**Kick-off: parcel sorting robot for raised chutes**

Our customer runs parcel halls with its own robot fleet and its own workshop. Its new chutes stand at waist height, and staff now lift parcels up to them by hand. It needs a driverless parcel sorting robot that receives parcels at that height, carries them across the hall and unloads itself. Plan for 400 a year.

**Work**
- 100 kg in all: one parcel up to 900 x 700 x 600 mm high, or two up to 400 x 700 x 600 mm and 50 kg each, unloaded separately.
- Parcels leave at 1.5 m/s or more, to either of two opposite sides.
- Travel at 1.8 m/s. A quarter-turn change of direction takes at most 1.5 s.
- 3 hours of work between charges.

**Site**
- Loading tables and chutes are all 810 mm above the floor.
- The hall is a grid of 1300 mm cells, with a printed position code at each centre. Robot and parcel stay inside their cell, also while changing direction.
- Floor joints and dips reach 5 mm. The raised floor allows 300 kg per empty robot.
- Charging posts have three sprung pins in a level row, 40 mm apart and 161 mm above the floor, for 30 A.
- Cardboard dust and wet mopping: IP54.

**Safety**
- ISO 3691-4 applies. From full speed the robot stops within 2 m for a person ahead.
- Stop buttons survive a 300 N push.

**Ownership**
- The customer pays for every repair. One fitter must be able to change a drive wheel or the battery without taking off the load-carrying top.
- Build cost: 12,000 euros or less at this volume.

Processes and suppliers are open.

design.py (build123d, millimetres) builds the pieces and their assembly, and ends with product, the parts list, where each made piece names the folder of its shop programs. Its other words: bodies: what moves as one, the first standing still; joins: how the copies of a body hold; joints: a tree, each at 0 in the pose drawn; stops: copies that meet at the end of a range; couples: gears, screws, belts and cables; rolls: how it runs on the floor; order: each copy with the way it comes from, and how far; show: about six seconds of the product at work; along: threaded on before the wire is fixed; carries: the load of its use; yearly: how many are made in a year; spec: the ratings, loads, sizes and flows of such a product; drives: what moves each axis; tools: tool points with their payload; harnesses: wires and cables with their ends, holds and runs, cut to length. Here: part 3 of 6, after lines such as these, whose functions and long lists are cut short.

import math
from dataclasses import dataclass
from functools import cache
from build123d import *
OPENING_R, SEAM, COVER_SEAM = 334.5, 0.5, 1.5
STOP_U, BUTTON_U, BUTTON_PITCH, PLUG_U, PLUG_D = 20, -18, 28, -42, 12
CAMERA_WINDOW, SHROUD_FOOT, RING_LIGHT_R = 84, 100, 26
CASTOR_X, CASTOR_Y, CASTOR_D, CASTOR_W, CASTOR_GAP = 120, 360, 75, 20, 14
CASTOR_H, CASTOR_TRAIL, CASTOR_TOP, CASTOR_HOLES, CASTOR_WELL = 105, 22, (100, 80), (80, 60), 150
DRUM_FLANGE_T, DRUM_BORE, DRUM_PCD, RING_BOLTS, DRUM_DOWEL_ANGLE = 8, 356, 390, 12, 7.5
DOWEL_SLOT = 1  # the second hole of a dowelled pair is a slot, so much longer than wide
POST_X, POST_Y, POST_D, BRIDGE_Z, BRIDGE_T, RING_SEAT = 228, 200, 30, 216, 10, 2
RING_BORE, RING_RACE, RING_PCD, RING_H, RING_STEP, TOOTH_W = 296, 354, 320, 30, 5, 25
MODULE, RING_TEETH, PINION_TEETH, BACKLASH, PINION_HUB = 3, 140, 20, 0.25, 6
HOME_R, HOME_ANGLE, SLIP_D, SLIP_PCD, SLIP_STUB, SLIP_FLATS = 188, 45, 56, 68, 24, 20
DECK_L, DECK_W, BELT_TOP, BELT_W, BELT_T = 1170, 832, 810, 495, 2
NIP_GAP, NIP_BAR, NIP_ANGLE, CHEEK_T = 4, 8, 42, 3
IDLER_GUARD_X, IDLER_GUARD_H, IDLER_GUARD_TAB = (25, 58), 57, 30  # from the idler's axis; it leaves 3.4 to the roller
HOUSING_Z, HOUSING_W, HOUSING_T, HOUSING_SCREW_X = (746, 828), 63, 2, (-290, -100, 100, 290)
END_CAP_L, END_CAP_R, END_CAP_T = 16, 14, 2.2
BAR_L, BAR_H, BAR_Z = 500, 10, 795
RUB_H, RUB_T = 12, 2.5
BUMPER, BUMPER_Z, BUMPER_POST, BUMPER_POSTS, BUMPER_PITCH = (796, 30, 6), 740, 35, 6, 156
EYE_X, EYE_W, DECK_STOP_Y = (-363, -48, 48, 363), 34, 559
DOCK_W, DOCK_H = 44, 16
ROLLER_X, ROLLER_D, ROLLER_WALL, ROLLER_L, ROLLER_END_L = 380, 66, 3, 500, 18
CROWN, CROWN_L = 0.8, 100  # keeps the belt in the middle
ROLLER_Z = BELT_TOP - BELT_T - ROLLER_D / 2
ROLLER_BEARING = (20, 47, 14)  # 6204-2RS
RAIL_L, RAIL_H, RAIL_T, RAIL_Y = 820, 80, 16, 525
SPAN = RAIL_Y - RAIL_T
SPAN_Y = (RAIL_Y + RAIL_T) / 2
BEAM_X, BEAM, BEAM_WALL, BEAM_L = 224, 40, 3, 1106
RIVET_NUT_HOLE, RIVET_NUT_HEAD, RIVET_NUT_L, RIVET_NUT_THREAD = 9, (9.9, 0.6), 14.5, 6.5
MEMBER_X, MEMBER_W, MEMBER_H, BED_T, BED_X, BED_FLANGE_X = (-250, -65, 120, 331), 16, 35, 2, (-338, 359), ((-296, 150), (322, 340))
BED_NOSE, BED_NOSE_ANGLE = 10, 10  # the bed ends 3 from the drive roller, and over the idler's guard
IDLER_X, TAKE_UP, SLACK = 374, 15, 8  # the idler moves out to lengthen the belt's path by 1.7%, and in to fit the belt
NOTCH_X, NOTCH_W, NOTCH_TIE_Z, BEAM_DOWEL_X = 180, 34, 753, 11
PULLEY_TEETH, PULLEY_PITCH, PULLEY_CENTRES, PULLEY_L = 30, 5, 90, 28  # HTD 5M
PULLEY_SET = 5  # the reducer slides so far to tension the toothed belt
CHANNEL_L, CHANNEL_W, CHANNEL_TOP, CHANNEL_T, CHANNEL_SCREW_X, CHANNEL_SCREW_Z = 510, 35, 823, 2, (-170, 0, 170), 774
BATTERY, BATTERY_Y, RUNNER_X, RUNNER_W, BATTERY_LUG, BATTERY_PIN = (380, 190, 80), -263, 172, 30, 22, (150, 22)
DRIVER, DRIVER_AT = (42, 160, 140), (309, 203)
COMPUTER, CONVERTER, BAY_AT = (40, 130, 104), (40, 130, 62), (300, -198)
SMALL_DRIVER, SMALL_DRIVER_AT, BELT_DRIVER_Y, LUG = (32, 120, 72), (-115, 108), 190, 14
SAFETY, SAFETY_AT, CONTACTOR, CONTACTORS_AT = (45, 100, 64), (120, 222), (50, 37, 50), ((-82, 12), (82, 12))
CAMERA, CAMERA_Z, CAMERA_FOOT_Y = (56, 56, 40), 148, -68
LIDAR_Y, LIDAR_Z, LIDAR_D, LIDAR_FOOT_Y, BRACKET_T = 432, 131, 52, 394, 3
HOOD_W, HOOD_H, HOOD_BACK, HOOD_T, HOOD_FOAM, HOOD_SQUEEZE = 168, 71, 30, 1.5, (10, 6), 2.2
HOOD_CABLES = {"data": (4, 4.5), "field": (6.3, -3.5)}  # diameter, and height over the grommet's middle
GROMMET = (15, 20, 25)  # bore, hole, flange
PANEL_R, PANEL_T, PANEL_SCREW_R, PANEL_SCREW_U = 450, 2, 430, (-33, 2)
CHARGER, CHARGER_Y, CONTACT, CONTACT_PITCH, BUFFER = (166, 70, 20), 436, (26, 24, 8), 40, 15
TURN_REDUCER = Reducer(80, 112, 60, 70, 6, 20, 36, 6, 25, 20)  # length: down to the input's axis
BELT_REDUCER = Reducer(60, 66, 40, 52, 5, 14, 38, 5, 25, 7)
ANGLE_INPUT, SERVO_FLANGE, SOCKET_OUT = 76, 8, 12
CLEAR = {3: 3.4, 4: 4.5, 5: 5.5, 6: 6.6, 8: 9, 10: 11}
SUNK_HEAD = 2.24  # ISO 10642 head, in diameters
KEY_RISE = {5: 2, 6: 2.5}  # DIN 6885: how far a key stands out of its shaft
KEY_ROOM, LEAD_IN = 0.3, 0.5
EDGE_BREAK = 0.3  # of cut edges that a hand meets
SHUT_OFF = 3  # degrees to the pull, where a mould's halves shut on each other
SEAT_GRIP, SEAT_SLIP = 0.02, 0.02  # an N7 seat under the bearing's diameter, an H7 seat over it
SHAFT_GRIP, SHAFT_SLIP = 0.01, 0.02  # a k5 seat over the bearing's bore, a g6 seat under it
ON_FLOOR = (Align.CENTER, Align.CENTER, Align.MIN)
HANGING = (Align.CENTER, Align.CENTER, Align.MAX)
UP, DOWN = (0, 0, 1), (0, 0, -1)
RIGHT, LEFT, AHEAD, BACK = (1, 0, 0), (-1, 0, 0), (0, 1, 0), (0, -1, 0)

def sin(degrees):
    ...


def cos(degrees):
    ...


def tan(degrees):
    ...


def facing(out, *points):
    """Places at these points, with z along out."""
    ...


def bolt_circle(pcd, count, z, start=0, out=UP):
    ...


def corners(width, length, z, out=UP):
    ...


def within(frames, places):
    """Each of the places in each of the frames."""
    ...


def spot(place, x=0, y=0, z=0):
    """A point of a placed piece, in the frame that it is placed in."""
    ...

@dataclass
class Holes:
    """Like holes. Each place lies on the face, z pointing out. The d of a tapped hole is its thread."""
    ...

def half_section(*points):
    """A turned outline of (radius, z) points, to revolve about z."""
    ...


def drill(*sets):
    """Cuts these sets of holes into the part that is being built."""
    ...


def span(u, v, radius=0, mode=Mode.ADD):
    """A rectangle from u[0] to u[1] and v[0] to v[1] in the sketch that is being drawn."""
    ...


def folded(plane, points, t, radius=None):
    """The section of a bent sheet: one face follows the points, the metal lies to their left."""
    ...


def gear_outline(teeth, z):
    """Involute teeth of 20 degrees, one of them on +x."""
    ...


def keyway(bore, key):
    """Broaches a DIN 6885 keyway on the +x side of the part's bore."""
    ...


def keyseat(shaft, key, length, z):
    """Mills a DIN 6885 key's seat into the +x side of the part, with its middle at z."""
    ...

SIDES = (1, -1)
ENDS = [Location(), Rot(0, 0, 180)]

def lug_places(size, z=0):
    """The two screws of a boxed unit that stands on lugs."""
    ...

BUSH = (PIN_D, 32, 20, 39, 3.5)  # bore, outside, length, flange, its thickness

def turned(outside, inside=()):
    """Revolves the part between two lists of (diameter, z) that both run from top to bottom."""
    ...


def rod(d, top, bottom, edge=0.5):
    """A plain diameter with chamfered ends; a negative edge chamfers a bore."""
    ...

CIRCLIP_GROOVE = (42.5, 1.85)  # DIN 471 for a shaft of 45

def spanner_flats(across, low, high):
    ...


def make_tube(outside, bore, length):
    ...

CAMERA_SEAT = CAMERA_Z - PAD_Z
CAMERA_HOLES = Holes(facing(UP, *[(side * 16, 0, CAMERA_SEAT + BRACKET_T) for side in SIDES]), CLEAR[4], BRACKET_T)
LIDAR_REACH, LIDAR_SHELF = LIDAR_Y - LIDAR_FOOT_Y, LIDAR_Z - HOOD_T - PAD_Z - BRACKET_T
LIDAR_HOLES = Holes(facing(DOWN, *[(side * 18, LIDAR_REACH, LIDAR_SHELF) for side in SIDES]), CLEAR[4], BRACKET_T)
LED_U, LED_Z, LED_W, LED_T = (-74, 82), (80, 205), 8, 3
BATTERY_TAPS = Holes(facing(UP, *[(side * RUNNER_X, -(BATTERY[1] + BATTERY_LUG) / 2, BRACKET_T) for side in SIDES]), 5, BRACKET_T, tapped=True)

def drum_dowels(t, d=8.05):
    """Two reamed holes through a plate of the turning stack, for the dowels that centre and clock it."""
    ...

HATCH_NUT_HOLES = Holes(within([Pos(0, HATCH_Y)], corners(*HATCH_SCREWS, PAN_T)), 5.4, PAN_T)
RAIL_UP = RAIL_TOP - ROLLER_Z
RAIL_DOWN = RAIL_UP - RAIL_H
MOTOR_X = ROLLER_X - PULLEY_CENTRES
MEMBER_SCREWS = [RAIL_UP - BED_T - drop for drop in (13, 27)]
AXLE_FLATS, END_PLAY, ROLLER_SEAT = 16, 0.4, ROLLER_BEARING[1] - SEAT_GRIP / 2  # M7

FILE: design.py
RAIL_FEET = Holes(facing((0, 1, 0), *[(side * BEAM_X, RAIL_UP, -RAIL_T / 2) for side in SIDES]), CLEAR[6], RAIL_H, counterbore=(11, 35))
RAIL_JACK = Holes(facing((-1, 0, 0), (-RAIL_L / 2, 0, -RAIL_T / 2)), CLEAR[6], 20, sink=6 * SUNK_HEAD)
RAIL_REDUCER_SEATS = within([Pos(MOTOR_X, 0)], bolt_circle(BELT_REDUCER.pcd, 4, 0, 45))
RAIL_SHAFT_WAY, PILOT_DEEP = Holes(facing(UP, (MOTOR_X, 0, 0)), 26, RAIL_T), 3.5
RAIL_LOCK_TAP = Holes(facing((0, 1, 0), *[(-IDLER_X - x, RAIL_UP, -RAIL_T / 2) for x in (0, 10)]), 6, RAIL_UP - AXLE_FLATS / 2, tapped=True)  # the screw takes the one over the axle
RAIL_DOWELS = Holes(facing((0, -1, 0), *[(side * (BEAM_X + BEAM_DOWEL_X), RAIL_DOWN, -RAIL_T / 2) for side in SIDES]), 6.2, 12, blind=True, sink=8)
BUMPER_X = [(k - (BUMPER_POSTS - 1) / 2) * BUMPER_PITCH for k in range(BUMPER_POSTS)]
RAIL_BUMPER_TAPS = Holes(facing(UP, *[(x, BUMPER_Z - ROLLER_Z, 0) for x in BUMPER_X]), 6, RAIL_T, tapped=True)
RAIL_EYE_TAPS = Holes(facing((0, 1, 0), *[(x + side * 12, RAIL_UP, -RAIL_T / 2) for x in EYE_X for side in SIDES]), 3, 6, tapped=True, blind=True)
RAIL_HOUSING_TAPS = Holes(facing((0, 1, 0), *[(x, RAIL_UP, -RAIL_T / 2) for x in HOUSING_SCREW_X]), 4, 9, tapped=True, blind=True)
RAIL_CHANNEL_TAPS = Holes(facing(UP, *[(x, CHANNEL_SCREW_Z - ROLLER_Z, 0) for x in CHANNEL_SCREW_X]), 4, 9, tapped=True, blind=True)
DOCK_SCREWS = (-15, -6)
RAIL_DOCK_TAPS = Holes(facing((0, -1, 0), *[(side * (RAIL_L / 2 + x), RAIL_DOWN, -RAIL_T / 2) for side in SIDES for x in DOCK_SCREWS]), 3, 10, tapped=True, blind=True)


def member_holes(side):
    """The cross members' screws enter from this side of the rail."""
    return Holes(facing((0, 0, side), *[(x, y, (side - 1) * RAIL_T / 2) for x in MEMBER_X for y in MEMBER_SCREWS]), CLEAR[6], RAIL_T, counterbore=(11, 6.5))


def bearing_seat(side):
    """The bearings are tight on the drive roller's shaft and slide into both rails, whose shoulders locate the roller."""
    seat = (ROLLER_BEARING[1] + SEAT_SLIP, ROLLER_BEARING[2] + END_PLAY * (side < 0))
    return Holes(facing((0, 0, -side), (ROLLER_X, 0, -(side + 1) * RAIL_T / 2)), 41, RAIL_T, counterbore=seat, lead=LEAD_IN)


def take_up_slot(side):
    with BuildSketch() as slot:
        span((-IDLER_X - TAKE_UP - 11, -IDLER_X + SLACK + 18), (-AXLE_FLATS / 2, AXLE_FLATS / 2), 5.5)
        if side > 0:
            span((-IDLER_X - TAKE_UP + 7, -IDLER_X + SLACK + 20), (-17, 17), 5.5)  # room for a spanner on the lock nut
    return slot.sketch


def reducer_slots(places, width):
    with BuildSketch() as slots:
        with Locations(*[tuple(spot(place)[:2]) for place in places]):
            SlotCenterToCenter(PULLEY_SET, width)
    return slots.sketch


def pilot_slot():
    return reducer_slots(RAIL_SHAFT_WAY.places, BELT_REDUCER.pilot + 0.1)


def cable_notches():
    with BuildSketch() as notches:
        for side in SIDES:
            span((side * NOTCH_X - NOTCH_W / 2, side * NOTCH_X + NOTCH_W / 2), (RAIL_DOWN - 12, 10), 10)
    return notches.sketch


def rail_blank(side):
    """What both rails share; the bearing goes in from the belt's side, opposite the screws."""
    with BuildPart() as rail:
        with BuildSketch():
            span((-RAIL_L / 2, RAIL_L / 2), (RAIL_DOWN, RAIL_UP))
            add(take_up_slot(side), mode=Mode.SUBTRACT)
        extrude(amount=-RAIL_T)
        chamfer(rail.faces().sort_by(Axis.Z)[0 if side > 0 else -1].inner_wires()[0].edges(), LEAD_IN)
        drill(bearing_seat(side), member_holes(side), RAIL_FEET, RAIL_JACK)
    return rail.part


def make_outer_rail():
    with BuildPart() as rail:
        add(rail_blank(1))
        extrude(reducer_slots(RAIL_REDUCER_SEATS, BELT_REDUCER.screw + 1), amount=-RAIL_T, mode=Mode.SUBTRACT)
        extrude(Pos(0, 0, -RAIL_T) * pilot_slot(), amount=PILOT_DEEP, mode=Mode.SUBTRACT)
        drill(RAIL_SHAFT_WAY, RAIL_EYE_TAPS, RAIL_HOUSING_TAPS, RAIL_CHANNEL_TAPS, RAIL_BUMPER_TAPS)
    return rail.part


def rail_dowel_slot():
    with BuildSketch(Plane.XZ.offset(-RAIL_DOWN)) as slot:
        with Locations((-BEAM_X - BEAM_DOWEL_X, -RAIL_T / 2)):
            SlotCenterToCenter(DOWEL_SLOT, RAIL_DOWELS.d)
    return slot.sketch


def make_inner_rail():
    with BuildPart() as rail:
        add(rail_blank(-1))
        uprights = rail.edges().filter_by(Axis.Y).group_by(Axis.X)
        chamfer([*rail.faces().sort_by(Axis.Y)[-1].outer_wire().edges(), *uprights[0], *uprights[-1]], EDGE_BREAK)
        extrude(cable_notches(), amount=-RAIL_T, mode=Mode.SUBTRACT)
        drill(RAIL_DOCK_TAPS, RAIL_DOWELS, RAIL_LOCK_TAP)  # a set screw from above locks the idler on this side
        extrude(rail_dowel_slot(), amount=-RAIL_DOWELS.depth, mode=Mode.SUBTRACT)
    return rail.part


MEMBER_L, MEMBER_REBATE = SPAN - 2 * BED_T, 3
MEMBER_TAPS = Holes([facing((0, end, 0), (0, end * MEMBER_L / 2, z))[0] for end in SIDES for z in MEMBER_SCREWS], 6, 16, tapped=True, blind=True)
MEMBER_TOP = RAIL_UP - BED_T
BELT_DRIVER_SEAT = Pos(MEMBER_W / 2, SPAN_Y - BELT_DRIVER_Y, MEMBER_TOP - MEMBER_H / 2 - 2) * Rot(0, 90, 0)
MEMBER_DRIVER_TAPS = Holes(within([BELT_DRIVER_SEAT], lug_places(SMALL_DRIVER)), 4, 9, tapped=True, blind=True)


def make_cross_member():
    with BuildPart() as member:
        with Locations((0, 0, MEMBER_TOP)):
            Box(MEMBER_W, MEMBER_L, MEMBER_H, align=HANGING)
            with GridLocations(0, MEMBER_L, 1, 2):  # room for the bed's bends
                Box(MEMBER_W, 2 * MEMBER_REBATE, 2 * MEMBER_REBATE, mode=Mode.SUBTRACT)
        drill(MEMBER_TAPS, MEMBER_DRIVER_TAPS)
    return member.part


def make_slider_bed():
    flange, lip = MEMBER_TOP - MEMBER_H - 2, RAIL_UP - BED_NOSE * tan(BED_NOSE_ANGLE)
    with BuildPart() as bed:
        extrude(folded(Plane.XZ, [(BED_X[1], lip), (BED_X[1] - BED_NOSE, RAIL_UP), (BED_X[0] + BED_NOSE, RAIL_UP), (BED_X[0], lip)], BED_T), amount=ROLLER_L / 2, both=True)
        for start, end in BED_FLANGE_X:  # either side of the gearmotor
            extrude(folded(Plane.YZ.offset(start), [(SPAN / 2, flange), (SPAN / 2, RAIL_UP), (-SPAN / 2, RAIL_UP), (-SPAN / 2, flange)], BED_T), amount=end - start, dir=(1, 0, 0))
        drill(Holes(within([Pos(x, 0) for x in MEMBER_X], MEMBER_TAPS.seats(BED_T)), CLEAR[6], BED_T))
    return bed.part


ROLLER_BORE = ROLLER_D - 2 * ROLLER_WALL
TUBE_SEAT, END_LIP = ROLLER_BORE + 1, 2
TUBE_HALF = ROLLER_L / 2 - END_LIP
TUBE_CROWN = [(ROLLER_D - CROWN, TUBE_HALF), (ROLLER_D, TUBE_HALF - CROWN_L)]
TUBE_MOUTH = [(TUBE_SEAT + 1, TUBE_HALF), (TUBE_SEAT, TUBE_HALF - 0.5), (TUBE_SEAT, TUBE_HALF - ROLLER_END_L), (ROLLER_BORE, TUBE_HALF - ROLLER_END_L - 0.5)]
DRIVE_END_OUTSIDE, IDLER_END_OUTSIDE = (  # the idler's lighter press leaves its bearing's seat true
    [(ROLLER_D - 1, 0), (ROLLER_D - 1, -END_LIP), (TUBE_SEAT + grip, -END_LIP), (TUBE_SEAT + grip, 1 - ROLLER_END_L), (TUBE_SEAT - 1, -ROLLER_END_L)] for grip in (0.08, 0.03)
)
DRIVE_END_BORE = rod(ROLLER_BEARING[0] + 4, 0, -ROLLER_END_L, -0.3)
IDLER_END_BORE = [(ROLLER_BEARING[1] + 1, 0), (ROLLER_SEAT, -0.5), (ROLLER_SEAT, -ROLLER_BEARING[2]), (41, -ROLLER_BEARING[2]), (41, -ROLLER_END_L)]


def mirrored(profile):
    return [(d, -z) for d, z in profile[::-1]]


def make_roller_tube():
    with BuildPart() as tube:
        turned(TUBE_CROWN + mirrored(TUBE_CROWN), TUBE_MOUTH + mirrored(TUBE_MOUTH))
    return tube.part


def make_drive_roller_end():
    with BuildPart() as end:
        turned(DRIVE_END_OUTSIDE, DRIVE_END_BORE)
    return end.part


def make_idler_roller_end():
    with BuildPart() as end:
        turned(IDLER_END_OUTSIDE, IDLER_END_BORE)
    return end.part


PULLEY_Z = SPAN / 2 + RAIL_T + 2
SHAFT_BODY, SHAFT_END, SHAFT_KEY_Z = ROLLER_BEARING[0] + 4.05, PULLEY_Z + PULLEY_L, PULLEY_Z + 14
JOURNAL = ROLLER_BEARING[0] + SHAFT_GRIP
SHAFT_SEAT = [(ROLLER_BEARING[0] - 1, SPAN / 2 + 15), (JOURNAL, SPAN / 2 + 14.5), (JOURNAL, SPAN / 2), (SHAFT_BODY - 0.6, SPAN / 2), (SHAFT_BODY, SPAN / 2 - 1), (SHAFT_BODY, SPAN / 2 - 23), (25, SPAN / 2 - 23.5)]
SHAFT_NOSE = [(BELT_REDUCER.shaft - 1, SHAFT_END), (BELT_REDUCER.shaft - 0.02, SHAFT_END - 0.5), (BELT_REDUCER.shaft - 0.02, SPAN / 2 + 15)]
IDLER_BEARING_Z, AXLE_SEAT = ROLLER_L / 2 - ROLLER_BEARING[2], ROLLER_BEARING[0] - SHAFT_SLIP  # the standing rings slide, and float between the shoulders
AXLE_HALF, AXLE_SHOULDER = SPAN / 2 + RAIL_T - 1, IDLER_BEARING_Z - END_PLAY / 2
CHEEK_Z = SPAN / 2 - END_PLAY - CHEEK_T
AXLE_END = [(ROLLER_BEARING[0] - 1, AXLE_HALF), (AXLE_SEAT, AXLE_HALF - 0.5), (AXLE_SEAT, AXLE_SHOULDER), (24, AXLE_SHOULDER)]
AXLE_TAPS = Holes(facing((-1, 0, 0), *[(-ROLLER_BEARING[0] / 2, 0, end * (SPAN + RAIL_T) / 2) for end in SIDES]), 6, ROLLER_BEARING[0] + 0.5, tapped=True)


def make_roller_shaft():
    with BuildPart() as shaft:
        turned(SHAFT_NOSE + SHAFT_SEAT + mirrored(SHAFT_SEAT))
        keyseat(BELT_REDUCER.shaft, BELT_REDUCER.key, BELT_REDUCER.key_l, SHAFT_KEY_Z)
    return shaft.part


def make_idler_axle():
    with BuildPart() as axle:
        turned(AXLE_END + mirrored(AXLE_END))
        spanner_flats(AXLE_FLATS - 0.1, CHEEK_Z, AXLE_HALF)
        spanner_flats(AXLE_FLATS - 0.1, -AXLE_HALF, -CHEEK_Z)
        drill(AXLE_TAPS)
    return axle.part


# Two cheeks sit on the flats of an idler's axle and carry its guards, so the gaps stay as the belt is taken up.
NIP_R = ROLLER_D / 2 + BELT_T + NIP_GAP + NIP_BAR / 2
NIP_PLACE = Rot(0, 0, NIP_ANGLE) * Pos(-NIP_R, 0)


def make_guard_cheek():
    with BuildPart() as cheek:
        with BuildSketch():
            span((-20, IDLER_GUARD_X[1] + 6), (-22, 22), 6)
            with Locations(NIP_PLACE * Pos(NIP_R / 2, 0)):
                SlotCenterToCenter(NIP_R, NIP_BAR + 10)
        extrude(amount=CHEEK_T)
        with BuildSketch():
            Circle(ROLLER_BEARING[0] / 2 + 0.1)
            Rectangle(ROLLER_D, AXLE_FLATS + 0.1, mode=Mode.INTERSECT)
            with Locations(NIP_PLACE):
                Rectangle(NIP_BAR + 0.3, NIP_BAR + 0.3)
            with Locations((IDLER_GUARD_X[1] - BED_T / 2, 0)):
                Rectangle(BED_T + 0.3, IDLER_GUARD_TAB + 0.3)
        extrude(amount=CHEEK_T, mode=Mode.SUBTRACT)
    return cheek.part


def make_idler_guard():  # fills both nips inside the belt's loop; its upper lip slides under the bed
    (lip, back), half = IDLER_GUARD_X, IDLER_GUARD_H / 2
    with BuildPart() as guard:
        extrude(folded(Plane.XY, [(lip, -half), (back, -half), (back, half), (lip, half)], BED_T), amount=CHEEK_Z - 0.1, both=True)
        with Locations((back - BED_T / 2, 0)):
            Box(BED_T, IDLER_GUARD_TAB, 2 * (CHEEK_Z + CHEEK_T))
    return guard.part


def make_nip_bar():  # stands square to the belt, where it runs in over the underpan's edge
    with BuildPart() as bar:
        Box(NIP_BAR, NIP_BAR, 2 * (CHEEK_Z + CHEEK_T))
    return bar.part


BUMPER_HOLES = Holes(facing(UP, *[(x, BUMPER_Z - HOUSING_Z[0], BUMPER[2]) for x in BUMPER_X]), CLEAR[6], BUMPER[2], sink=6 * SUNK_HEAD)


def make_bumper_bar():  # lies 1 behind the housing's foot and the underpan's end, and takes a push on them to the rail
    with BuildPart() as bar:
        Box(*BUMPER, align=ON_FLOOR)
        drill(BUMPER_HOLES)
    return bar.part


# The housing's pieces lie as at the charging end, with y = 0 on their outer face and z = 0 on top.
HOUSING_H, HOUSING_HALF = HOUSING_Z[1] - HOUSING_Z[0], DECK_W / 2 - END_CAP_L
HOUSING_HOLES = Holes(facing(UP, *[(x, DECK_L / 2 - RAIL_Y - RAIL_T / 2, 0) for x in HOUSING_SCREW_X]), CLEAR[4], HOUSING_T)
EYE_WINDOW, EYE_WINDOWS_AT = (EYE_W + 1, 12), [(x, HOUSING_W) for x in EYE_X]
STOP_WINDOW_R, STOP_WINDOW_AT = 16, (0, DECK_L / 2 - DECK_STOP_Y)


def end_housing_blank():
    with BuildPart() as housing:
        extrude(folded(Plane.YZ, [(HOUSING_W, BELT_TOP + 1 - HOUSING_Z[1]), (HOUSING_W, 0), (0, 0), (0, -HOUSING_H)], HOUSING_T), amount=HOUSING_HALF, both=True)
        with BuildSketch(Plane.XZ):
            with Locations((0, BAR_Z - HOUSING_Z[1])):
                SlotOverall(BAR_L + 0.6, BAR_H + 0.4)
        extrude(amount=-HOUSING_T, mode=Mode.SUBTRACT)
        with BuildSketch():
            with Locations(*EYE_WINDOWS_AT):
                RectangleRounded(*EYE_WINDOW, 1)
            with Locations(STOP_WINDOW_AT):
                Circle(STOP_WINDOW_R)
        extrude(amount=-HOUSING_H / 3, mode=Mode.SUBTRACT)
        drill(HOUSING_HOLES)
    return housing.part


def make_end_housing():
    """The edges of its windows and of the lip toward the belt are broken; caps, light bar and rub strip cover the others."""
    with BuildPart() as housing:
        add(end_housing_blank())
        top, lips = housing.faces().sort_by(Axis.Z)[-1], housing.faces().group_by(Axis.Y)[-1]
        backs = top.edges().filter_by(Axis.X).group_by(Axis.Y)[1]
        ring = top.edges().filter_by(GeomType.CIRCLE).sort_by(SortBy.RADIUS)[-1]
        chamfer([*backs, ring, *lips.edges().group_by(Axis.Z)[0]], EDGE_BREAK)
    return housing.part


END_CAP_DRAFT = 0.6
END_CAP_MOUTH = Plane((0, 0, -HOUSING_T), z_dir=(cos(END_CAP_DRAFT), 0, sin(END_CAP_DRAFT)))  # draft on the open side
END_CAP_BROW = Plane((0, 0, -HOUSING_T), z_dir=(cos(2 * SHUT_OFF), 0, -sin(2 * SHUT_OFF)))  # and over the tongue, as the cap leans in its mould
TONGUE_X, TONGUE_Z, TONGUE_T, TONGUE_W = (-13.5, 2), -HOUSING_T - 0.05, 2, HOUSING_W - 12

def end_cap_body(wall):
    """The corner cap's outside, or with its wall the room inside it."""
    lean = HOUSING_H * tan(END_CAP_DRAFT)
    with BuildPart() as body:
        with BuildSketch(Plane.XY.offset(-HOUSING_H)):
            span((-2 * END_CAP_L, END_CAP_L - wall), (wall - HOUSING_W / 2 - lean / 2, HOUSING_W / 2 + lean / 2 - wall))
        extrude(amount=HOUSING_H + 5, taper=END_CAP_DRAFT)
        split(bisect_by=Plane.XY.offset(-wall), keep=Keep.BOTTOM)
        fillet(body.edges().group_by(Axis.Z)[-1].sort_by(Axis.X)[-1], END_CAP_R - wall)
        cheeks = body.faces().sort_by(Axis.Y)
        fillet([e for face in (cheeks[0], cheeks[-1]) for e in face.edges() if e.center().Z > 1 - HOUSING_H and e.center().X > -1.5 * END_CAP_L], 2 * HOUSING_T - wall)
    return body.part


def make_housing_cap():
    (tip, root), under, lean = TONGUE_X, TONGUE_Z - TONGUE_T, TONGUE_T * tan(SHUT_OFF)
    with BuildPart() as cap:
        add(end_cap_body(0))
        add(end_cap_body(END_CAP_T), mode=Mode.SUBTRACT)
        split(bisect_by=END_CAP_BROW)
        split(bisect_by=END_CAP_MOUTH)
        with BuildSketch(Plane.XZ):  # tongue that is bonded under the housing's top
            Polygon((tip, under), (root, under), (root + 2 * lean, TONGUE_Z), (tip + lean, TONGUE_Z), align=None)
        extrude(amount=TONGUE_W / 2, both=True)
    return cap.part


CAP_RELIEF = (HOUSING_W / 2 - DECK_L / 2 + RAIL_Y + SEAM, ROLLER_Z + 25 - HOUSING_Z[1])


def cap_relief():
    return Pos(0, *CAP_RELIEF) * Box(3 * END_CAP_L, HOUSING_W, HOUSING_H, align=(Align.CENTER, Align.MAX, Align.MAX), mode=Mode.PRIVATE)


def make_idler_cap():  # its inner wall is cut back beside the roller, for the cheek of the guards
    with BuildPart() as cap:
        add(make_housing_cap())
        add(cap_relief(), mode=Mode.SUBTRACT)
    return cap.part


def make_rub_strip():
    with BuildPart() as strip:
        Box(2 * HOUSING_HALF, RUB_H, RUB_T, align=ON_FLOOR)
        fillet(strip.edges().filter_by(Axis.X).group_by(Axis.Z)[-1], 2)
    return strip.part


def make_light_bar():
    with BuildPart() as bar:
        with BuildSketch():  # flange behind the housing's wall
            Rectangle(BAR_L + 10, BAR_H + 10)
        extrude(amount=-2)
        with BuildSketch():
            SlotOverall(BAR_L, BAR_H)
        extrude(amount=HOUSING_T + 1)
    return bar.part


CHANNEL_HOLES = Holes(facing((0, -1, 0), *[(x, -CHANNEL_T, CHANNEL_SCREW_Z - CHANNEL_TOP) for x in CHANNEL_SCREW_X]), CLEAR[4], CHANNEL_T)


def make_light_channel():
    with BuildPart() as channel:
        extrude(folded(Plane.YZ, [(0, CHANNEL_SCREW_Z - 8 - CHANNEL_TOP), (0, 0), (-CHANNEL_W, 0), (-CHANNEL_W, BAR_Z - 7 - CHANNEL_TOP)], CHANNEL_T), amount=CHANNEL_L / 2, both=True)
        with Locations(*[(x, 0, 0) for x in EYE_X[1:3]]):  # ways for the sensors' leads
            Box(24, 12, 32, mode=Mode.SUBTRACT)
        drill(CHANNEL_HOLES, Holes(facing(UP, (0, RAIL_Y + RAIL_T - DECK_STOP_Y, 0)), 16.2, CHANNEL_T))
    return channel.part


# ---------------------------------------------------------------- bought drives


def servo_holes(servo, z=0):
    return bolt_circle(servo.pcd, 4, z, 45)


def servo_boxes(servo):
    """Where the boxes of the power and the encoder socket stand on the case."""
    return [(servo.frame / 2 + SOCKET_OUT, y, z) for y, z in ((9, -0.4 * servo.length), (-9, 12 - servo.length))]


def servo_sockets(servo):
    out = 1 if servo.brake else -1
    return {name: socket(plug, (x, y, z + 10 * out), (0, 0, out), RIGHT) for name, plug, (x, y, z) in zip(("motor", "encoder"), (MOTOR_PLUG, ENCODER_PLUG), servo_boxes(servo))}


def make_servo_case(servo):
    """Flange at z = 0; behind it stator, brake and encoder."""
    joints = [SERVO_FLANGE, servo.length - 24] + [servo.length - 56] * servo.brake
    with BuildPart() as case:
        with BuildSketch():
            RectangleRounded(servo.frame, servo.frame, 4)
        extrude(amount=-SERVO_FLANGE)
        with BuildSketch():
            Rectangle(servo.frame, servo.frame)
            with GridLocations(servo.frame, servo.frame, 2, 2):
                RectangleRounded(0.36 * servo.frame, 0.36 * servo.frame, 5, mode=Mode.SUBTRACT)
        extrude(amount=-servo.length)
        with BuildSketch(*[Plane.XY.offset(-z) for z in joints]):
            Rectangle(2 * servo.frame, 2 * servo.frame)
            Rectangle(servo.frame - 2, servo.frame - 2, mode=Mode.SUBTRACT)
        extrude(amount=-1, mode=Mode.SUBTRACT)
        Cylinder(servo.pilot / 2 - 0.02, 3, align=ON_FLOOR)
        with Locations(*servo_boxes(servo)):
            Box(2 * SOCKET_OUT, 17, 20)
        add_sockets(servo_sockets(servo))
        Cylinder(servo.shaft / 2 + 0.04, 2 * (servo.length - 10), mode=Mode.SUBTRACT)
        with Locations((0, 0, -16)):
            Cylinder(0.27 * servo.frame + 0.5, 0.4 * servo.length + 2, align=HANGING, mode=Mode.SUBTRACT)
        drill(Holes(servo_holes(servo), CLEAR[servo.screw], SERVO_FLANGE))
    return case.part


def make_servo_rotor(servo):
    with BuildPart() as rotor:
        turned(rod(servo.shaft, servo.shaft_l, 10.1 - servo.length))
        with Locations((0, 0, -16.1)):
            Cylinder(0.27 * servo.frame, 0.4 * servo.length, align=HANGING)
    return rotor.part


def reducer_input(reducer):
    """Where the motor's flange lies on the reducer."""
    if reducer is TURN_REDUCER:
        return Plane(origin=(-ANGLE_INPUT, 0, -reducer.length), x_dir=(0, -1, 0), z_dir=(1, 0, 0)).location
    return Pos(0, 0, -reducer.length)


def reducer_taps(reducer, servo):
    return [
        Holes(bolt_circle(reducer.pcd, 4, 0, 45), reducer.screw, 11, tapped=True, blind=True),
        Holes(within([reducer_input(reducer) * Rot(180, 0, 0)], servo_holes(servo)), servo.screw, 12, tapped=True, blind=True),
    ]


COLLAR_Z, COLLAR_GRIP = (5, 19), 5


def collar_tap(servo):
    return Holes(facing((0, 1, 0), (servo.shaft / 2 + 5, -0.5, sum(COLLAR_Z) / 2)), 5, servo.shaft + 4, tapped=True)


def make_reducer_housing(reducer, servo):
    """Output face at z = 0."""
    with BuildPart() as housing:
        Cylinder(reducer.d / 2, reducer.length, align=HANGING)
        turned(rod(reducer.pilot - 0.04, 3, -3))
        if reducer is TURN_REDUCER:
            with Locations((0, 0, -reducer.length)):
                Box(reducer.d + 2, reducer.d + 2, reducer.d + 2)
            with Locations(reducer_input(reducer)):
                Cylinder(servo.frame / 2 - 3, ANGLE_INPUT, align=ON_FLOOR)
        with BuildSketch(Plane(reducer_input(reducer))):
            RectangleRounded(servo.frame + 0.5, servo.frame + 0.5, 4)
        extrude(amount=24)
        with Locations(reducer_input(reducer)):
            Cylinder(servo.pilot / 2, 3.5, align=ON_FLOOR, mode=Mode.SUBTRACT)
            Cylinder(servo.pilot / 2 - 5.9, COLLAR_Z[1] + 0.2, align=ON_FLOOR, mode=Mode.SUBTRACT)
            Cylinder(servo.shaft + 0.04, input_length(reducer) + 0.1, align=ON_FLOOR, mode=Mode.SUBTRACT)
        drill(Holes(within([reducer_input(reducer)], collar_tap(servo).seats(servo.frame)), 9.5, servo.frame))  # reaches the collar's screw
        Cylinder(reducer.shaft / 2 + 1.54, 20, mode=Mode.SUBTRACT)
        with Locations((0, 0, -8)):
            Cylinder(0.35 * reducer.d + 0.04, carrier_length(reducer) + 0.4, align=HANGING, mode=Mode.SUBTRACT)
        drill(*reducer_taps(reducer, servo))
    return housing.part


def carrier_length(reducer):
    return reducer.length if reducer is TURN_REDUCER else round(0.3 * reducer.length)


def input_length(reducer):
    return ANGLE_INPUT - 0.35 * reducer.d - 0.4 if reducer is TURN_REDUCER else reducer.length - carrier_length(reducer) - 8.4


def make_reducer_input(reducer, servo):
    """Clamping hub and sun gear, on the motor's flange face."""
    with BuildPart() as hub:
        turned(rod(2 * servo.shaft, input_length(reducer), 5))
        turned(rod(servo.pilot - 12, *COLLAR_Z[::-1]))
        Cylinder(servo.shaft / 2, servo.shaft_l + 1, align=ON_FLOOR, mode=Mode.SUBTRACT)
        Box(servo.pilot, 1, servo.shaft_l, align=(Align.MIN, Align.CENTER, Align.MIN), mode=Mode.SUBTRACT)
        drill(collar_tap(servo), Holes(collar_tap(servo).seats(COLLAR_GRIP + 25), CLEAR[5], COLLAR_GRIP + 24.5, counterbore=(9, 25)))
    return hub.part


def key_z(reducer):
    return reducer.shaft_l - 2 - reducer.key_l / 2


SHAFT_SHOULDER = 6


def make_reducer_output(reducer):
    with BuildPart() as output:
        turned(rod(reducer.shaft - 0.02, reducer.shaft_l, 0))
        turned([(reducer.shaft + 3, SHAFT_SHOULDER), (reducer.shaft + 3, -8.1), (0.7 * reducer.d, -8.1), (0.7 * reducer.d, -8.1 - carrier_length(reducer))])
        keyseat(reducer.shaft, reducer.key, reducer.key_l, key_z(reducer))
        if reducer is TURN_REDUCER:
            drill(PINION_TAP)
    return output.part


PINION_TAP = Holes(facing(UP, (0, 0, TURN_REDUCER.shaft_l)), 5, 12, tapped=True, blind=True)


def make_key(reducer):
    """Lying as in its shaft, with its middle at z = 0."""
    with BuildPart() as key:
        with BuildSketch(Plane.YZ.offset(reducer.shaft / 2 + KEY_RISE[reducer.key] - reducer.key)):
            SlotOverall(reducer.key_l, reducer.key, rotation=90)
        extrude(amount=reducer.key)
    return key.part


def make_bearing_inner(size):
    bore, outside, width = size
    return make_tube(bore + 0.32 * (outside - bore), bore, width)


def make_bearing_outer(size):
    """With the balls and seals, which stand back from the faces."""
    bore, outside, width = size
    with BuildPart() as ring:
        land, seal = outside - 0.3 * (outside - bore), bore + 0.32 * (outside - bore) + 0.08
        turned(rod(outside, width, 0, 0.3), [(land, width), (land, width - 0.5), (seal, width - 0.5), (seal, 0.5), (land, 0.5), (land, 0)])
    return ring.part


def make_circlip():
    r = CIRCLIP_GROOVE[0] / 2
    with BuildPart() as clip:
        with BuildSketch():
            with Locations((0, -1)):
                Circle(r + 3.7)
            with Locations((-5.5, r + 2.7), (5.5, r + 2.7)):
                Circle(3.3)
                Circle(1.25, mode=Mode.SUBTRACT)
            Circle(r, mode=Mode.SUBTRACT)
            span((-2.8, 2.8), (0, 2 * r), mode=Mode.SUBTRACT)
        extrude(amount=1.75)
    return clip.part


RING_HOLES = Holes(bolt_circle(RING_PCD, RING_BOLTS, RING_H), CLEAR[8], RING_H, counterbore=(14, 9))
RING_TAPS = Holes(bolt_circle(DRUM_PCD, RING_BOLTS, RING_H + RING_STEP), 8, 18, tapped=True, blind=True)
RING_DOWELS = Holes(drum_dowels(RING_H + RING_STEP).places, 8, 14, reamed=True, blind=True)


def make_slewing_inner():
    race = (RING_H + RING_STEP) / 2
    with BuildPart() as ring:
        add(make_tube(RING_RACE - 0.1, RING_BORE, RING_H))
        with Locations((0, 0, race)):  # the row of balls
            Torus(RING_RACE / 2, 6)
        drill(RING_HOLES)
    return ring.part


def make_slewing_gear():
    race = (RING_H + RING_STEP) / 2
    with BuildPart() as ring:
        extrude(gear_outline(RING_TEETH, RING_STEP), amount=TOOTH_W, dir=UP)
        with Locations((0, 0, RING_STEP)):
            Cylinder(DRUM_PCD / 2 + 10, RING_H, align=ON_FLOOR)
        Cylinder(RING_RACE / 2, 4 * RING_H, mode=Mode.SUBTRACT)
        with Locations((0, 0, race)):
            Torus(RING_RACE / 2, 6.08, mode=Mode.SUBTRACT)
        drill(RING_TAPS, RING_DOWELS, Holes(bolt_circle(2 * HOME_R, 2, RING_STEP, HOME_ANGLE + 90, DOWN), 14, 4))  # and the home marks, for the deck lying crosswise
    return ring.part


SLIP_FLANGE, SLIP_BELOW, SLIP_ABOVE, SLIP_TOP = 4, 40, 28, 48


def make_slip_ring_stator():
    with BuildPart() as stator:
        turned([(SLIP_D, SLIP_ABOVE), (SLIP_D, SLIP_FLANGE), (SLIP_PCD + 12, SLIP_FLANGE), (SLIP_PCD + 12, 0), (SLIP_D, 0), (SLIP_D, -SLIP_BELOW)])
        with Locations((0, 0, 4 - SLIP_BELOW)):
            Cylinder(SLIP_STUB / 2 + 0.04, 2 * SLIP_BELOW, align=ON_FLOOR, mode=Mode.SUBTRACT)
            Cylinder(18.1, SLIP_BELOW + SLIP_ABOVE - 10, align=ON_FLOOR, mode=Mode.SUBTRACT)
        drill(Holes(bolt_circle(SLIP_PCD, 4, SLIP_FLANGE, 45), CLEAR[4], SLIP_FLANGE))
    return stator.part


def make_slip_ring_rotor():
    with BuildPart() as rotor:
        turned([(SLIP_STUB - 2, SLIP_TOP), (SLIP_STUB, SLIP_TOP - 1), (SLIP_STUB, SLIP_ABOVE - 6.1), (36, SLIP_ABOVE - 6.1), (36, 4.1 - SLIP_BELOW)])
        with Locations(*[(side * SLIP_FLATS, 0, SLIP_ABOVE + 2) for side in SIDES]):
            Box(SLIP_FLATS, SLIP_D, SLIP_TOP, align=ON_FLOOR, mode=Mode.SUBTRACT)
    return rotor.part


PULLEY_R = PULLEY_TEETH * PULLEY_PITCH / 2 / math.pi
PULLEY_OD, PULLEY_HUB, PULLEY_MIDDLE = 46.6, 8, 18
PULLEY_TAP = Holes(facing((1, 0, 0), (16.5, 0, PULLEY_HUB / 2)), 5, 7.2, tapped=True)


def make_pulley():
    with BuildPart() as pulley:
        with BuildSketch(Plane.XY.offset(PULLEY_HUB)):
            Circle(PULLEY_OD / 2)
            with PolarLocations(PULLEY_OD / 2, PULLEY_TEETH):
                SlotOverall(4.4, 3.3, mode=Mode.SUBTRACT)
        extrude(amount=PULLEY_L - PULLEY_HUB)
        with Locations((0, 0, PULLEY_HUB), (0, 0, PULLEY_L - 1.5)):
            Cylinder(25.5, 1.5, align=ON_FLOOR)
        Cylinder(16.5, PULLEY_HUB, align=ON_FLOOR)
        Cylinder(BELT_REDUCER.shaft / 2, 3 * PULLEY_L, mode=Mode.SUBTRACT)
        keyway(BELT_REDUCER.shaft, BELT_REDUCER.key)
        drill(PULLEY_TAP)
    return pulley.part


def make_toothed_belt():
    run = [(k + 0.5) * PULLEY_PITCH - PULLEY_CENTRES / 2 for k in range(PULLEY_CENTRES // PULLEY_PITCH)]
    wrap = [(k - PULLEY_TEETH // 4) * 360 / PULLEY_TEETH for k in range(PULLEY_TEETH // 2)]
    teeth = [Location((x, PULLEY_OD / 2), 90) for x in run] + [Pos(PULLEY_CENTRES / 2, 0) * Rot(0, 0, angle) * Pos(PULLEY_OD / 2, 0) for angle in wrap]
    with BuildPart() as belt:
        with BuildSketch():
            SlotCenterToCenter(PULLEY_CENTRES, 2 * PULLEY_R + 2.8)
            SlotCenterToCenter(PULLEY_CENTRES, PULLEY_OD, mode=Mode.SUBTRACT)
            with Locations(within(ENDS, teeth)):
                SlotOverall(3.6, 2.9)
        extrude(amount=7.5, both=True)
    return belt.part


def make_conveyor_belt():
    with BuildPart() as belt:
        with BuildSketch(Plane.XZ):
            with Locations(((ROLLER_X - IDLER_X) / 2, 0)):
                SlotCenterToCenter(ROLLER_X + IDLER_X, ROLLER_D + 2 * BELT_T)
                SlotCenterToCenter(ROLLER_X + IDLER_X, ROLLER_D, mode=Mode.SUBTRACT)
        extrude(amount=BELT_W / 2, both=True)
    return belt.part


def make_hinge_bush():
    """Its outside is s7, for an H7 bore."""
    bore, outside, length, flange, thick = BUSH
    with BuildPart() as bush:
        turned([(flange, thick), (flange, 0), (outside + 0.05, 0), (outside + 0.05, thick + 0.4 - length), (outside - 0.8, thick - length)], rod(bore, thick, thick - length, -0.4))
    return bush.part


# A castor hangs from z = 0 and trails toward -y.
CASTOR_PLATE_T, CASTOR_AXLE = 5, (0, -CASTOR_TRAIL, CASTOR_D / 2 - CASTOR_H)
CASTOR_HALF = CASTOR_GAP / 2 + CASTOR_W


def make_castor_plate():
    with BuildPart() as plate:
        with BuildSketch():
            RectangleRounded(*CASTOR_TOP, 9)
        extrude(amount=-CASTOR_PLATE_T)
        turned([(62, 0), (62, -12), (24, -12), (24, -17), (40, -17), (40, -21)])
        drill(Holes(corners(*CASTOR_HOLES, 0), CLEAR[8], CASTOR_PLATE_T))
    return plate.part


def make_castor_fork():
    with BuildPart() as fork:
        turned(rod(64, -12.05, -26, 1.5))
        with BuildSketch(Plane.YZ) as blade:
            Polygon((-28, -25), (24, -25), (CASTOR_AXLE[1] + 12, CASTOR_AXLE[2] - 13), (CASTOR_AXLE[1] - 14, CASTOR_AXLE[2] - 13), align=None)
            fillet(blade.vertices().group_by(Axis.Y)[0], 10)
        extrude(amount=CASTOR_GAP / 2 - 0.3, both=True)
        with Locations(Location(CASTOR_AXLE, (0, 90, 0))):
            Cylinder(6, 2 * CASTOR_HALF)
            with Locations(*[(0, 0, side * (CASTOR_HALF - 1.4)) for side in SIDES]):
                Cylinder(11, 2.8)
        revolve(half_section((0, -12), (12.04, -12), (12.04, -16.95), (20.04, -16.95), (20.04, -21.1), (0, -21.1)), Axis.Z, mode=Mode.SUBTRACT)
    return fork.part


def make_castor_wheel():
    half = CASTOR_W / 2
    with BuildPart() as wheel:
        turned([(CASTOR_D, half), (CASTOR_D, -half)], [(52, half), (50, half - 3), (12.08, half - 3), (12.08, -half)])
        fillet(wheel.edges().filter_by(GeomType.CIRCLE).sort_by(SortBy.RADIUS)[-2:], 3)
    return wheel.part


# ---------------------------------------------------------------- bought electrics

LUG_T = 4


PLUG_SIZE = {
    "SB50": (35.5, 16), "XT60": (16, 8.5), "XT30": (10.5, 5.5), "Mega-Fit 2x3": (18.5, 13), "Mini-Fit 2x2": (10, 10), "JST XH 4": (12.5, 6),
    "Micro-Fit 2x2": (7, 8.5), "Micro-Fit 2x4": (13, 8.5), "Micro-Fit 2x6": (19, 8.5), "Micro-Fit 2x12": (37, 8.5), "USB-A": (12.5, 5), "USB-C": (8.5, 3),
}
SOCKET_RIM, MOTOR_PLUG, ENCODER_PLUG, BUS_PLUG = 3, "Mega-Fit 2x3", "Micro-Fit 2x2", "Micro-Fit 2x4"


def socket(plug, at, out, row):
    """The kind of plug, and the place of the socket's mouth."""
    return plug, Plane(origin=at, x_dir=row, z_dir=out).location * Pos(0, 0, SOCKET_RIM)


def add_sockets(sockets):
    for plug, mouth in sockets.values():
        width, height = PLUG_SIZE[plug]
        add(mouth * Box(width + 2.4, height + 2.4, SOCKET_RIM + 2, align=HANGING, mode=Mode.PRIVATE))
        add(mouth * Box(width + 0.4, height + 0.4, 2 if plug.startswith(("XT", "SB")) else 12, mode=Mode.PRIVATE), mode=Mode.SUBTRACT)


DRIVER_SOCKETS = {name: socket(plug, (0, y, DRIVER[2]), UP, AHEAD) for name, plug, y in (("encoder", ENCODER_PLUG, -42), ("motor", MOTOR_PLUG, -18), ("bus", "Micro-Fit 2x6", 10), ("supply", "XT60", 40))}
SMALL_DRIVER_SOCKETS = {
    name: socket(plug, (0, end * SMALL_DRIVER[1] / 2, z), (0, end, 0), RIGHT)
    for name, plug, end, z in (("motor", MOTOR_PLUG, -1, 40), ("encoder", ENCODER_PLUG, -1, 62), ("bus", BUS_PLUG, 1, 60), ("supply", "XT30", 1, 44))
}
BATTERY_SOCKETS = {name: socket(plug, (x, -BATTERY[1] / 2, BATTERY[2] - 12), BACK, RIGHT) for name, plug, x in (("power", "SB50", -104), ("bus", "JST XH 4", -146))}
SAFETY_SOCKETS = {name: socket(plug, (0, y, SAFETY[2]), UP, AHEAD) for name, plug, y in (("link", "Micro-Fit 2x12", 18), ("field", "Micro-Fit 2x4", -28))}
COMPUTER_SOCKETS = {name: socket(plug, (-COMPUTER[0] / 2, -46, z), LEFT, AHEAD) for name, plug, z in (("bus", "Micro-Fit 2x2", 92), ("lidar", "USB-A", 68), ("camera", "USB-A", 44))}
CONVERTER_SOCKETS = {"power": socket("Mini-Fit 2x2", (0, -40, CONVERTER[2]), UP, AHEAD)}
CAMERA_SOCKETS = {"data": socket("USB-C", (16, CAMERA[1] / 2, -10), AHEAD, RIGHT)}
LIDAR_SOCKETS = {"data": socket("USB-C", (LIDAR_D / 2, 0, 20), RIGHT, AHEAD)}


def make_box_unit(size, screw, sockets, fins=0):
    """A boxed unit on two lugs; fins stand on its +x side."""
    width, length, height = size
    with BuildPart() as unit:
        Box(*size, align=ON_FLOOR)
        fillet(unit.edges().filter_by(Axis.Z), 3)
        Box(width - 8, length + 2 * LUG, LUG_T, align=ON_FLOOR)
        if fins:
            with Locations((width / 2, 0, 8)):
                with GridLocations(0, (length - 16) / fins, 1, fins):
                    Box(12, 5, height, align=ON_FLOOR, mode=Mode.SUBTRACT)
        add_sockets(sockets)
        drill(Holes(lug_places(size, LUG_T), CLEAR[screw], LUG_T))
    return unit.part


BATTERY_FEET = Holes(BATTERY_TAPS.seats(LUG_T - BRACKET_T), CLEAR[5], LUG_T)


def make_battery():  # a drawer on two runners, which comes out over the chassis' end wall
    length, height = BATTERY[1:]
    with BuildPart() as battery:
        with Locations((0, 0, LUG_T)):
            Box(*BATTERY, align=ON_FLOOR)
        fillet(battery.edges().filter_by(Axis.Z), 8)
        chamfer(battery.edges().group_by(Axis.Z)[-1], 2)
        with BuildSketch():
            for side in SIDES:
                span((side * RUNNER_X - RUNNER_W / 2, side * RUNNER_X + RUNNER_W / 2), (-length / 2 - BATTERY_LUG, length / 2 - 10), 5)
        extrude(amount=LUG_T)
        with BuildSketch(Plane.XY.offset(height / 2)):  # handle
            span((-55, 55), (-length / 2 - 30, 0), 14)
            span((-47, 47), (-length / 2 - 22, 0), 6, Mode.SUBTRACT)
        extrude(amount=12)
        with Locations(facing(AHEAD, *[(side * BATTERY_PIN[0], length / 2, BATTERY_PIN[1]) for side in SIDES])):
            Cone(4.3, 2.5, 12, align=ON_FLOOR)
        add_sockets(BATTERY_SOCKETS)
        drill(BATTERY_FEET)
    return battery.part


AERIAL_TAPS = Holes(facing(UP, *[(0, y, COMPUTER[2]) for y in (-45, 45)]), 6, 7, tapped=True, blind=True, fine=0.7)  # SMA sockets


def make_computer():
    with BuildPart() as computer:
        add(make_box_unit(COMPUTER, 5, COMPUTER_SOCKETS, 12))
        drill(AERIAL_TAPS)
    return computer.part


def make_aerial():
    with BuildPart() as aerial:
        turned([(5, 80), (7, 78), (10, 14), (10, 0), (6, 0), (6, -6)])
    return aerial.part


CAMERA_TAPS = Holes(within([Pos(0, 0, -CAMERA_SEAT - BRACKET_T)], CAMERA_HOLES.places), 4, 8, tapped=True, blind=True)
LIDAR_TAPS = Holes(within([Pos(0, -LIDAR_REACH, -LIDAR_SHELF)], LIDAR_HOLES.places), 4, 8, tapped=True, blind=True)


def make_camera():  # with its lens and ring light
    with BuildPart() as camera:
        Box(*CAMERA, align=HANGING)
        fillet(camera.edges().filter_by(Axis.Z), 6)
        with BuildSketch(Plane.XY.offset(-CAMERA[2])):
            Circle(RING_LIGHT_R)
            Circle(17, mode=Mode.SUBTRACT)
            Circle(9)
        extrude(amount=-7)
        add_sockets(CAMERA_SOCKETS)
        drill(CAMERA_TAPS)
    return camera.part


def make_lidar():
    with BuildPart() as lidar:
        turned([(LIDAR_D - 10, 60), (LIDAR_D - 6, 58), (LIDAR_D - 6, 53), (LIDAR_D - 13, 32), (LIDAR_D - 2, 32), (LIDAR_D, 31), (LIDAR_D, 0)])
        add_sockets(LIDAR_SOCKETS)
        drill(LIDAR_TAPS)
    return lidar.part


HOME_L, HOME_TIP = 45, RING_STEP - RING_SEAT - 1.5


def make_home_switch():
    with BuildPart() as switch:
        turned(rod(12, 0, -HOME_L))
    return switch.part


STOP_RISE, STOP_DEEP, STOP_TRAVEL, BUTTON_DEEP, SOUNDER_DEEP = 27, 28, 4, 30, 32
STOP_NECK, STOP_TABS = 9.5, [(side * 4.4, end * 6.7) for side in SIDES for end in SIDES]


def make_stop_body():
    """Collar on the panel at z = 0."""
    with BuildPart() as body:
        turned([(18, 5), (20, 4), (20, 0), (16, 0), (16, -STOP_NECK)])
        with Locations((0, 0, 5)):
            Cylinder(6.6, 2 * (STOP_TRAVEL + 6), mode=Mode.SUBTRACT)
    return body.part


def make_stop_contacts():
    """Two contact blocks that clip on behind the nut."""
    with BuildPart() as contacts:
        with BuildSketch(Plane.XY.offset(-STOP_NECK)):
            RectangleRounded(20, 20, 2)
        extrude(amount=-6)
        with Locations(*[(x, 0, -STOP_DEEP) for x, _ in STOP_TABS[::2]]):
            Box(8.5, 17.8, STOP_DEEP - STOP_NECK, align=ON_FLOOR)
        with Locations(*[(x, y, -STOP_DEEP) for x, y in STOP_TABS]):
            Box(2.8, 0.5, 6, align=HANGING)
    return contacts.part


def make_stop_head(d):
    with BuildPart() as head:
        with Locations((0, 0, STOP_RISE)):
            Cylinder(d / 2, 14, align=HANGING)
            fillet(head.edges().group_by(Axis.Z)[-1], 7)
            fillet(head.edges().group_by(Axis.Z)[0], 1.5)
            Cylinder(6.5, STOP_RISE + 1, align=HANGING)
    return head.part


def make_push_button():
    with BuildPart() as button:
        turned([(13, 5), (14.5, 4.2), (14.5, 2), (20.4, 2), (22, 1.2), (22, 0), (19, 0), (19, -16), (17, -16), (17, -BUTTON_DEEP)])
        with Locations(*[(x, 0, -BUTTON_DEEP) for x in (-3, 3)]):
            Box(0.5, 2.8, 6, align=HANGING)
    return button.part


def make_sounder():
    with BuildPart() as sounder:
        turned([(46, 10), (50, 8), (50, 0), (22, 0), (22, -14), (20, -14), (20, -SOUNDER_DEEP)])
        drill(Holes(facing(UP, (0, 0, 10)), 12, 5))
    return sounder.part


def make_corner_strip():
    """A side-bending light strip, laid as a C round its panel."""
    half = (LED_Z[1] - LED_Z[0]) / 2
    with BuildPart() as strip:
        with BuildSketch():
            span((LED_U[0] - 50, LED_U[1]), (-half, half), 24)
            span((LED_U[0] - 70, LED_U[1] - LED_W), (LED_W - half, half - LED_W), 24 - LED_W, Mode.SUBTRACT)
            span((LED_U[0] - 70, LED_U[0]), (-2 * half, 2 * half), mode=Mode.SUBTRACT)
        extrude(amount=LED_T)
    return strip.part


def make_bar_strip():
    with BuildPart() as strip:
        Box(BAR_L, LED_W, LED_T, align=ON_FLOOR)
    return strip.part


EYE_H, EYE_DEEP, DOCK_DEEP = 15, RAIL_T, 26


def make_parcel_sensor():
    """On the rail's top, looking toward +y across the belt."""
    with BuildPart() as sensor:
        with Locations((0, -RAIL_T / 2, 0)):
            Box(EYE_W, EYE_DEEP, EYE_H, align=(Align.CENTER, Align.MIN, Align.MIN))
        drill(Holes(facing((0, 1, 0), *[(x, EYE_DEEP - RAIL_T / 2, 9) for x in (-5, 5)]), 8, 1), Holes(facing(UP, *[(x, 0, EYE_H) for x in (-12, 12)]), CLEAR[3], EYE_H))
    return sensor.part


def make_dock_sensor():
    """Its foot lies under the ends of the inner rails and is screwed to one; its window rises in front of them, toward +x."""
    nose = (DECK_W - RAIL_L) / 2
    with BuildPart() as sensor:
        with BuildSketch(Plane.XZ):
            span((nose - DOCK_DEEP, nose), (0.5 - DOCK_H / 2, 0))
        extrude(amount=DOCK_W / 2, both=True)
        with BuildSketch(Plane.XZ):
            span((0.5, nose), (0.5 - DOCK_H / 2, DOCK_H / 2))
        extrude(amount=DOCK_W / 2, both=True)
        drill(Holes(facing(UP, *[(x, side * RAIL_T / 2, 0) for x in DOCK_SCREWS for side in SIDES]), CLEAR[3], DOCK_H))
    return sensor.part


MOUNT_W, MOUNT_H = 19, 6


def tie_saddle():
    """The bundle runs along x over the saddle, the tie passes under it."""
    with BuildPart() as saddle:
        Box(11, 7, MOUNT_H, align=ON_FLOOR)
        with Locations((0, 0, 2)):
            Box(5.5, 8, 2.4, align=ON_FLOOR, mode=Mode.SUBTRACT)
    return saddle.part


def make_tie_mount():
    with BuildPart() as mount:
        Box(MOUNT_W, MOUNT_W, 2, align=ON_FLOOR)
        add(tie_saddle())
    return mount.part


def make_post_saddle():
    """Its two jaws spring round a post."""
    with BuildPart() as saddle:
        add(tie_saddle())
        with BuildSketch(Plane.XZ):
            with Locations((0, -POST_D / 2)):
                Circle(POST_D / 2 + 1.5)
                Circle(POST_D / 2 - 0.04, mode=Mode.SUBTRACT)
                Rectangle(0.7 * POST_D, POST_D, align=(Align.CENTER, Align.MAX), mode=Mode.SUBTRACT)
        extrude(amount=4, both=True)
    return saddle.part


def grommet_outline(wall):
    """The wall's face lies at z = 0; the tapered lip is pushed through it."""
    _, hole, flange = GROMMET
    return [(flange - 2, 2), (flange, 0), (hole, 0), (hole, -wall), (hole + 2, -wall), (hole - 1, -wall - 2)]


def make_beam_grommet():
    with BuildPart() as grommet:
        turned(grommet_outline(BEAM_WALL), rod(GROMMET[0], 2, -BEAM_WALL - 2, -1))
    return grommet.part


def make_hood_grommet():
    """Slit to each hole, it is laid round the lidar's two cables and pushed home; the wall squeezes the slits shut."""
    with BuildPart() as grommet:
        turned(grommet_outline(HOOD_T))
        drill(*[Holes([Pos(0, rise, 2)], d, HOOD_T + 4) for d, rise in HOOD_CABLES.values()])
    return grommet.part


def make_panel_plug():
    """Shuts the spare hole beside the buttons."""
    with BuildPart() as plug:
        turned([(PLUG_D + 2, 2), (PLUG_D + 5, 0), (PLUG_D, 0), (PLUG_D, -PANEL_T), (PLUG_D + 1.6, -PANEL_T), (PLUG_D - 1, -PANEL_T - 2)])
    return plug.part


BUFFER_TAP = Holes(facing(UP, (0, 0, BUFFER)), 4, 5, tapped=True, blind=True)


def make_buffer():
    with BuildPart() as buffer:
        turned([(BUFFER, BUFFER), (BUFFER, 0), (4, 0), (4, -10)])
        drill(BUFFER_TAP)
    return buffer.part


# ---------------------------------------------------------------- fasteners

CAP_HEAD = {3: (5.5, 2.5), 4: (7, 3), 5: (8.5, 4), 6: (10, 5), 8: (13, 6), 10: (16, 8)}  # head, key
BUTTON_HEAD = {3: (5.7, 2), 4: (7.6, 2.5), 5: (9.5, 3), 6: (10.5, 4), 8: (14, 5), 10: (17.5, 6)}


@cache
def make_screw(name):
    standard, size = name.split(" M")
    d, length = map(int, size.split("x"))
    shank = [(d, 0.1 * d - length), (0.8 * d, -length)]
    head, key = (CAP_HEAD if standard == "ISO4762" else BUTTON_HEAD)[d]
    outline = {
        "ISO4762": [(head - 0.18 * d, d), (head, 0.9 * d), (head, 0), (d, 0)],
        "ISO7380": [(0.42 * head, 0.55 * d), (0.72 * head, 0.42 * d), (0.91 * head, 0.22 * d), (head, 0.08 * d), (head, 0), (d, 0)],
        "ISO10642": [(SUNK_HEAD * d, 0), (d, (1 - SUNK_HEAD) * d / 2)],
        "ISO4026": [(d, 0)],
    }[standard]
    with BuildPart() as screw:
        turned(outline + shank)
        with BuildSketch(Plane.XY.offset(outline[0][1])):
            RegularPolygon(key / 2, 6, major_radius=False)
        extrude(amount=-0.4 * d, mode=Mode.SUBTRACT)
    return screw.part


def make_hexagon_bolt(d, length, flats, flange=0):
    with BuildPart() as bolt:
        with BuildSketch():
            RegularPolygon(flats / 2, 6, major_radius=False)
        extrude(amount=(1.08 if flange else 0.64) * d)
        if flange:
            Cylinder(flange / 2, 0.2 * d, align=ON_FLOOR)
        turned([(d, 0), (d, 0.1 * d - length), (0.8 * d, -length)])
    return bolt.part


def make_clinch_nut():
    with BuildPart() as nut:
        turned([(7.9, 2), (7.9, 0), (HATCH_NUT_HOLES.d, 0), (HATCH_NUT_HOLES.d, -0.9)], [(4, 2), (4, -0.9)])
    return nut.part


def make_rivet_nut():
    (head, thick), body, neck = RIVET_NUT_HEAD, RIVET_NUT_HOLE - 0.1, RIVET_NUT_THREAD - RIVET_NUT_L
    with BuildPart() as nut:
        turned([(head, 0), (head, -thick), (body, -thick), (body, 0.4 - RIVET_NUT_L), (body - 0.8, -RIVET_NUT_L)], [(7.2, 0), (7.2, neck), (6, neck), (6, -RIVET_NUT_L)])
    return nut.part


def make_dowel(d, length):
    with BuildPart() as dowel:
        turned(rod(d, length, 0, 0.1 * d))
    return dowel.part
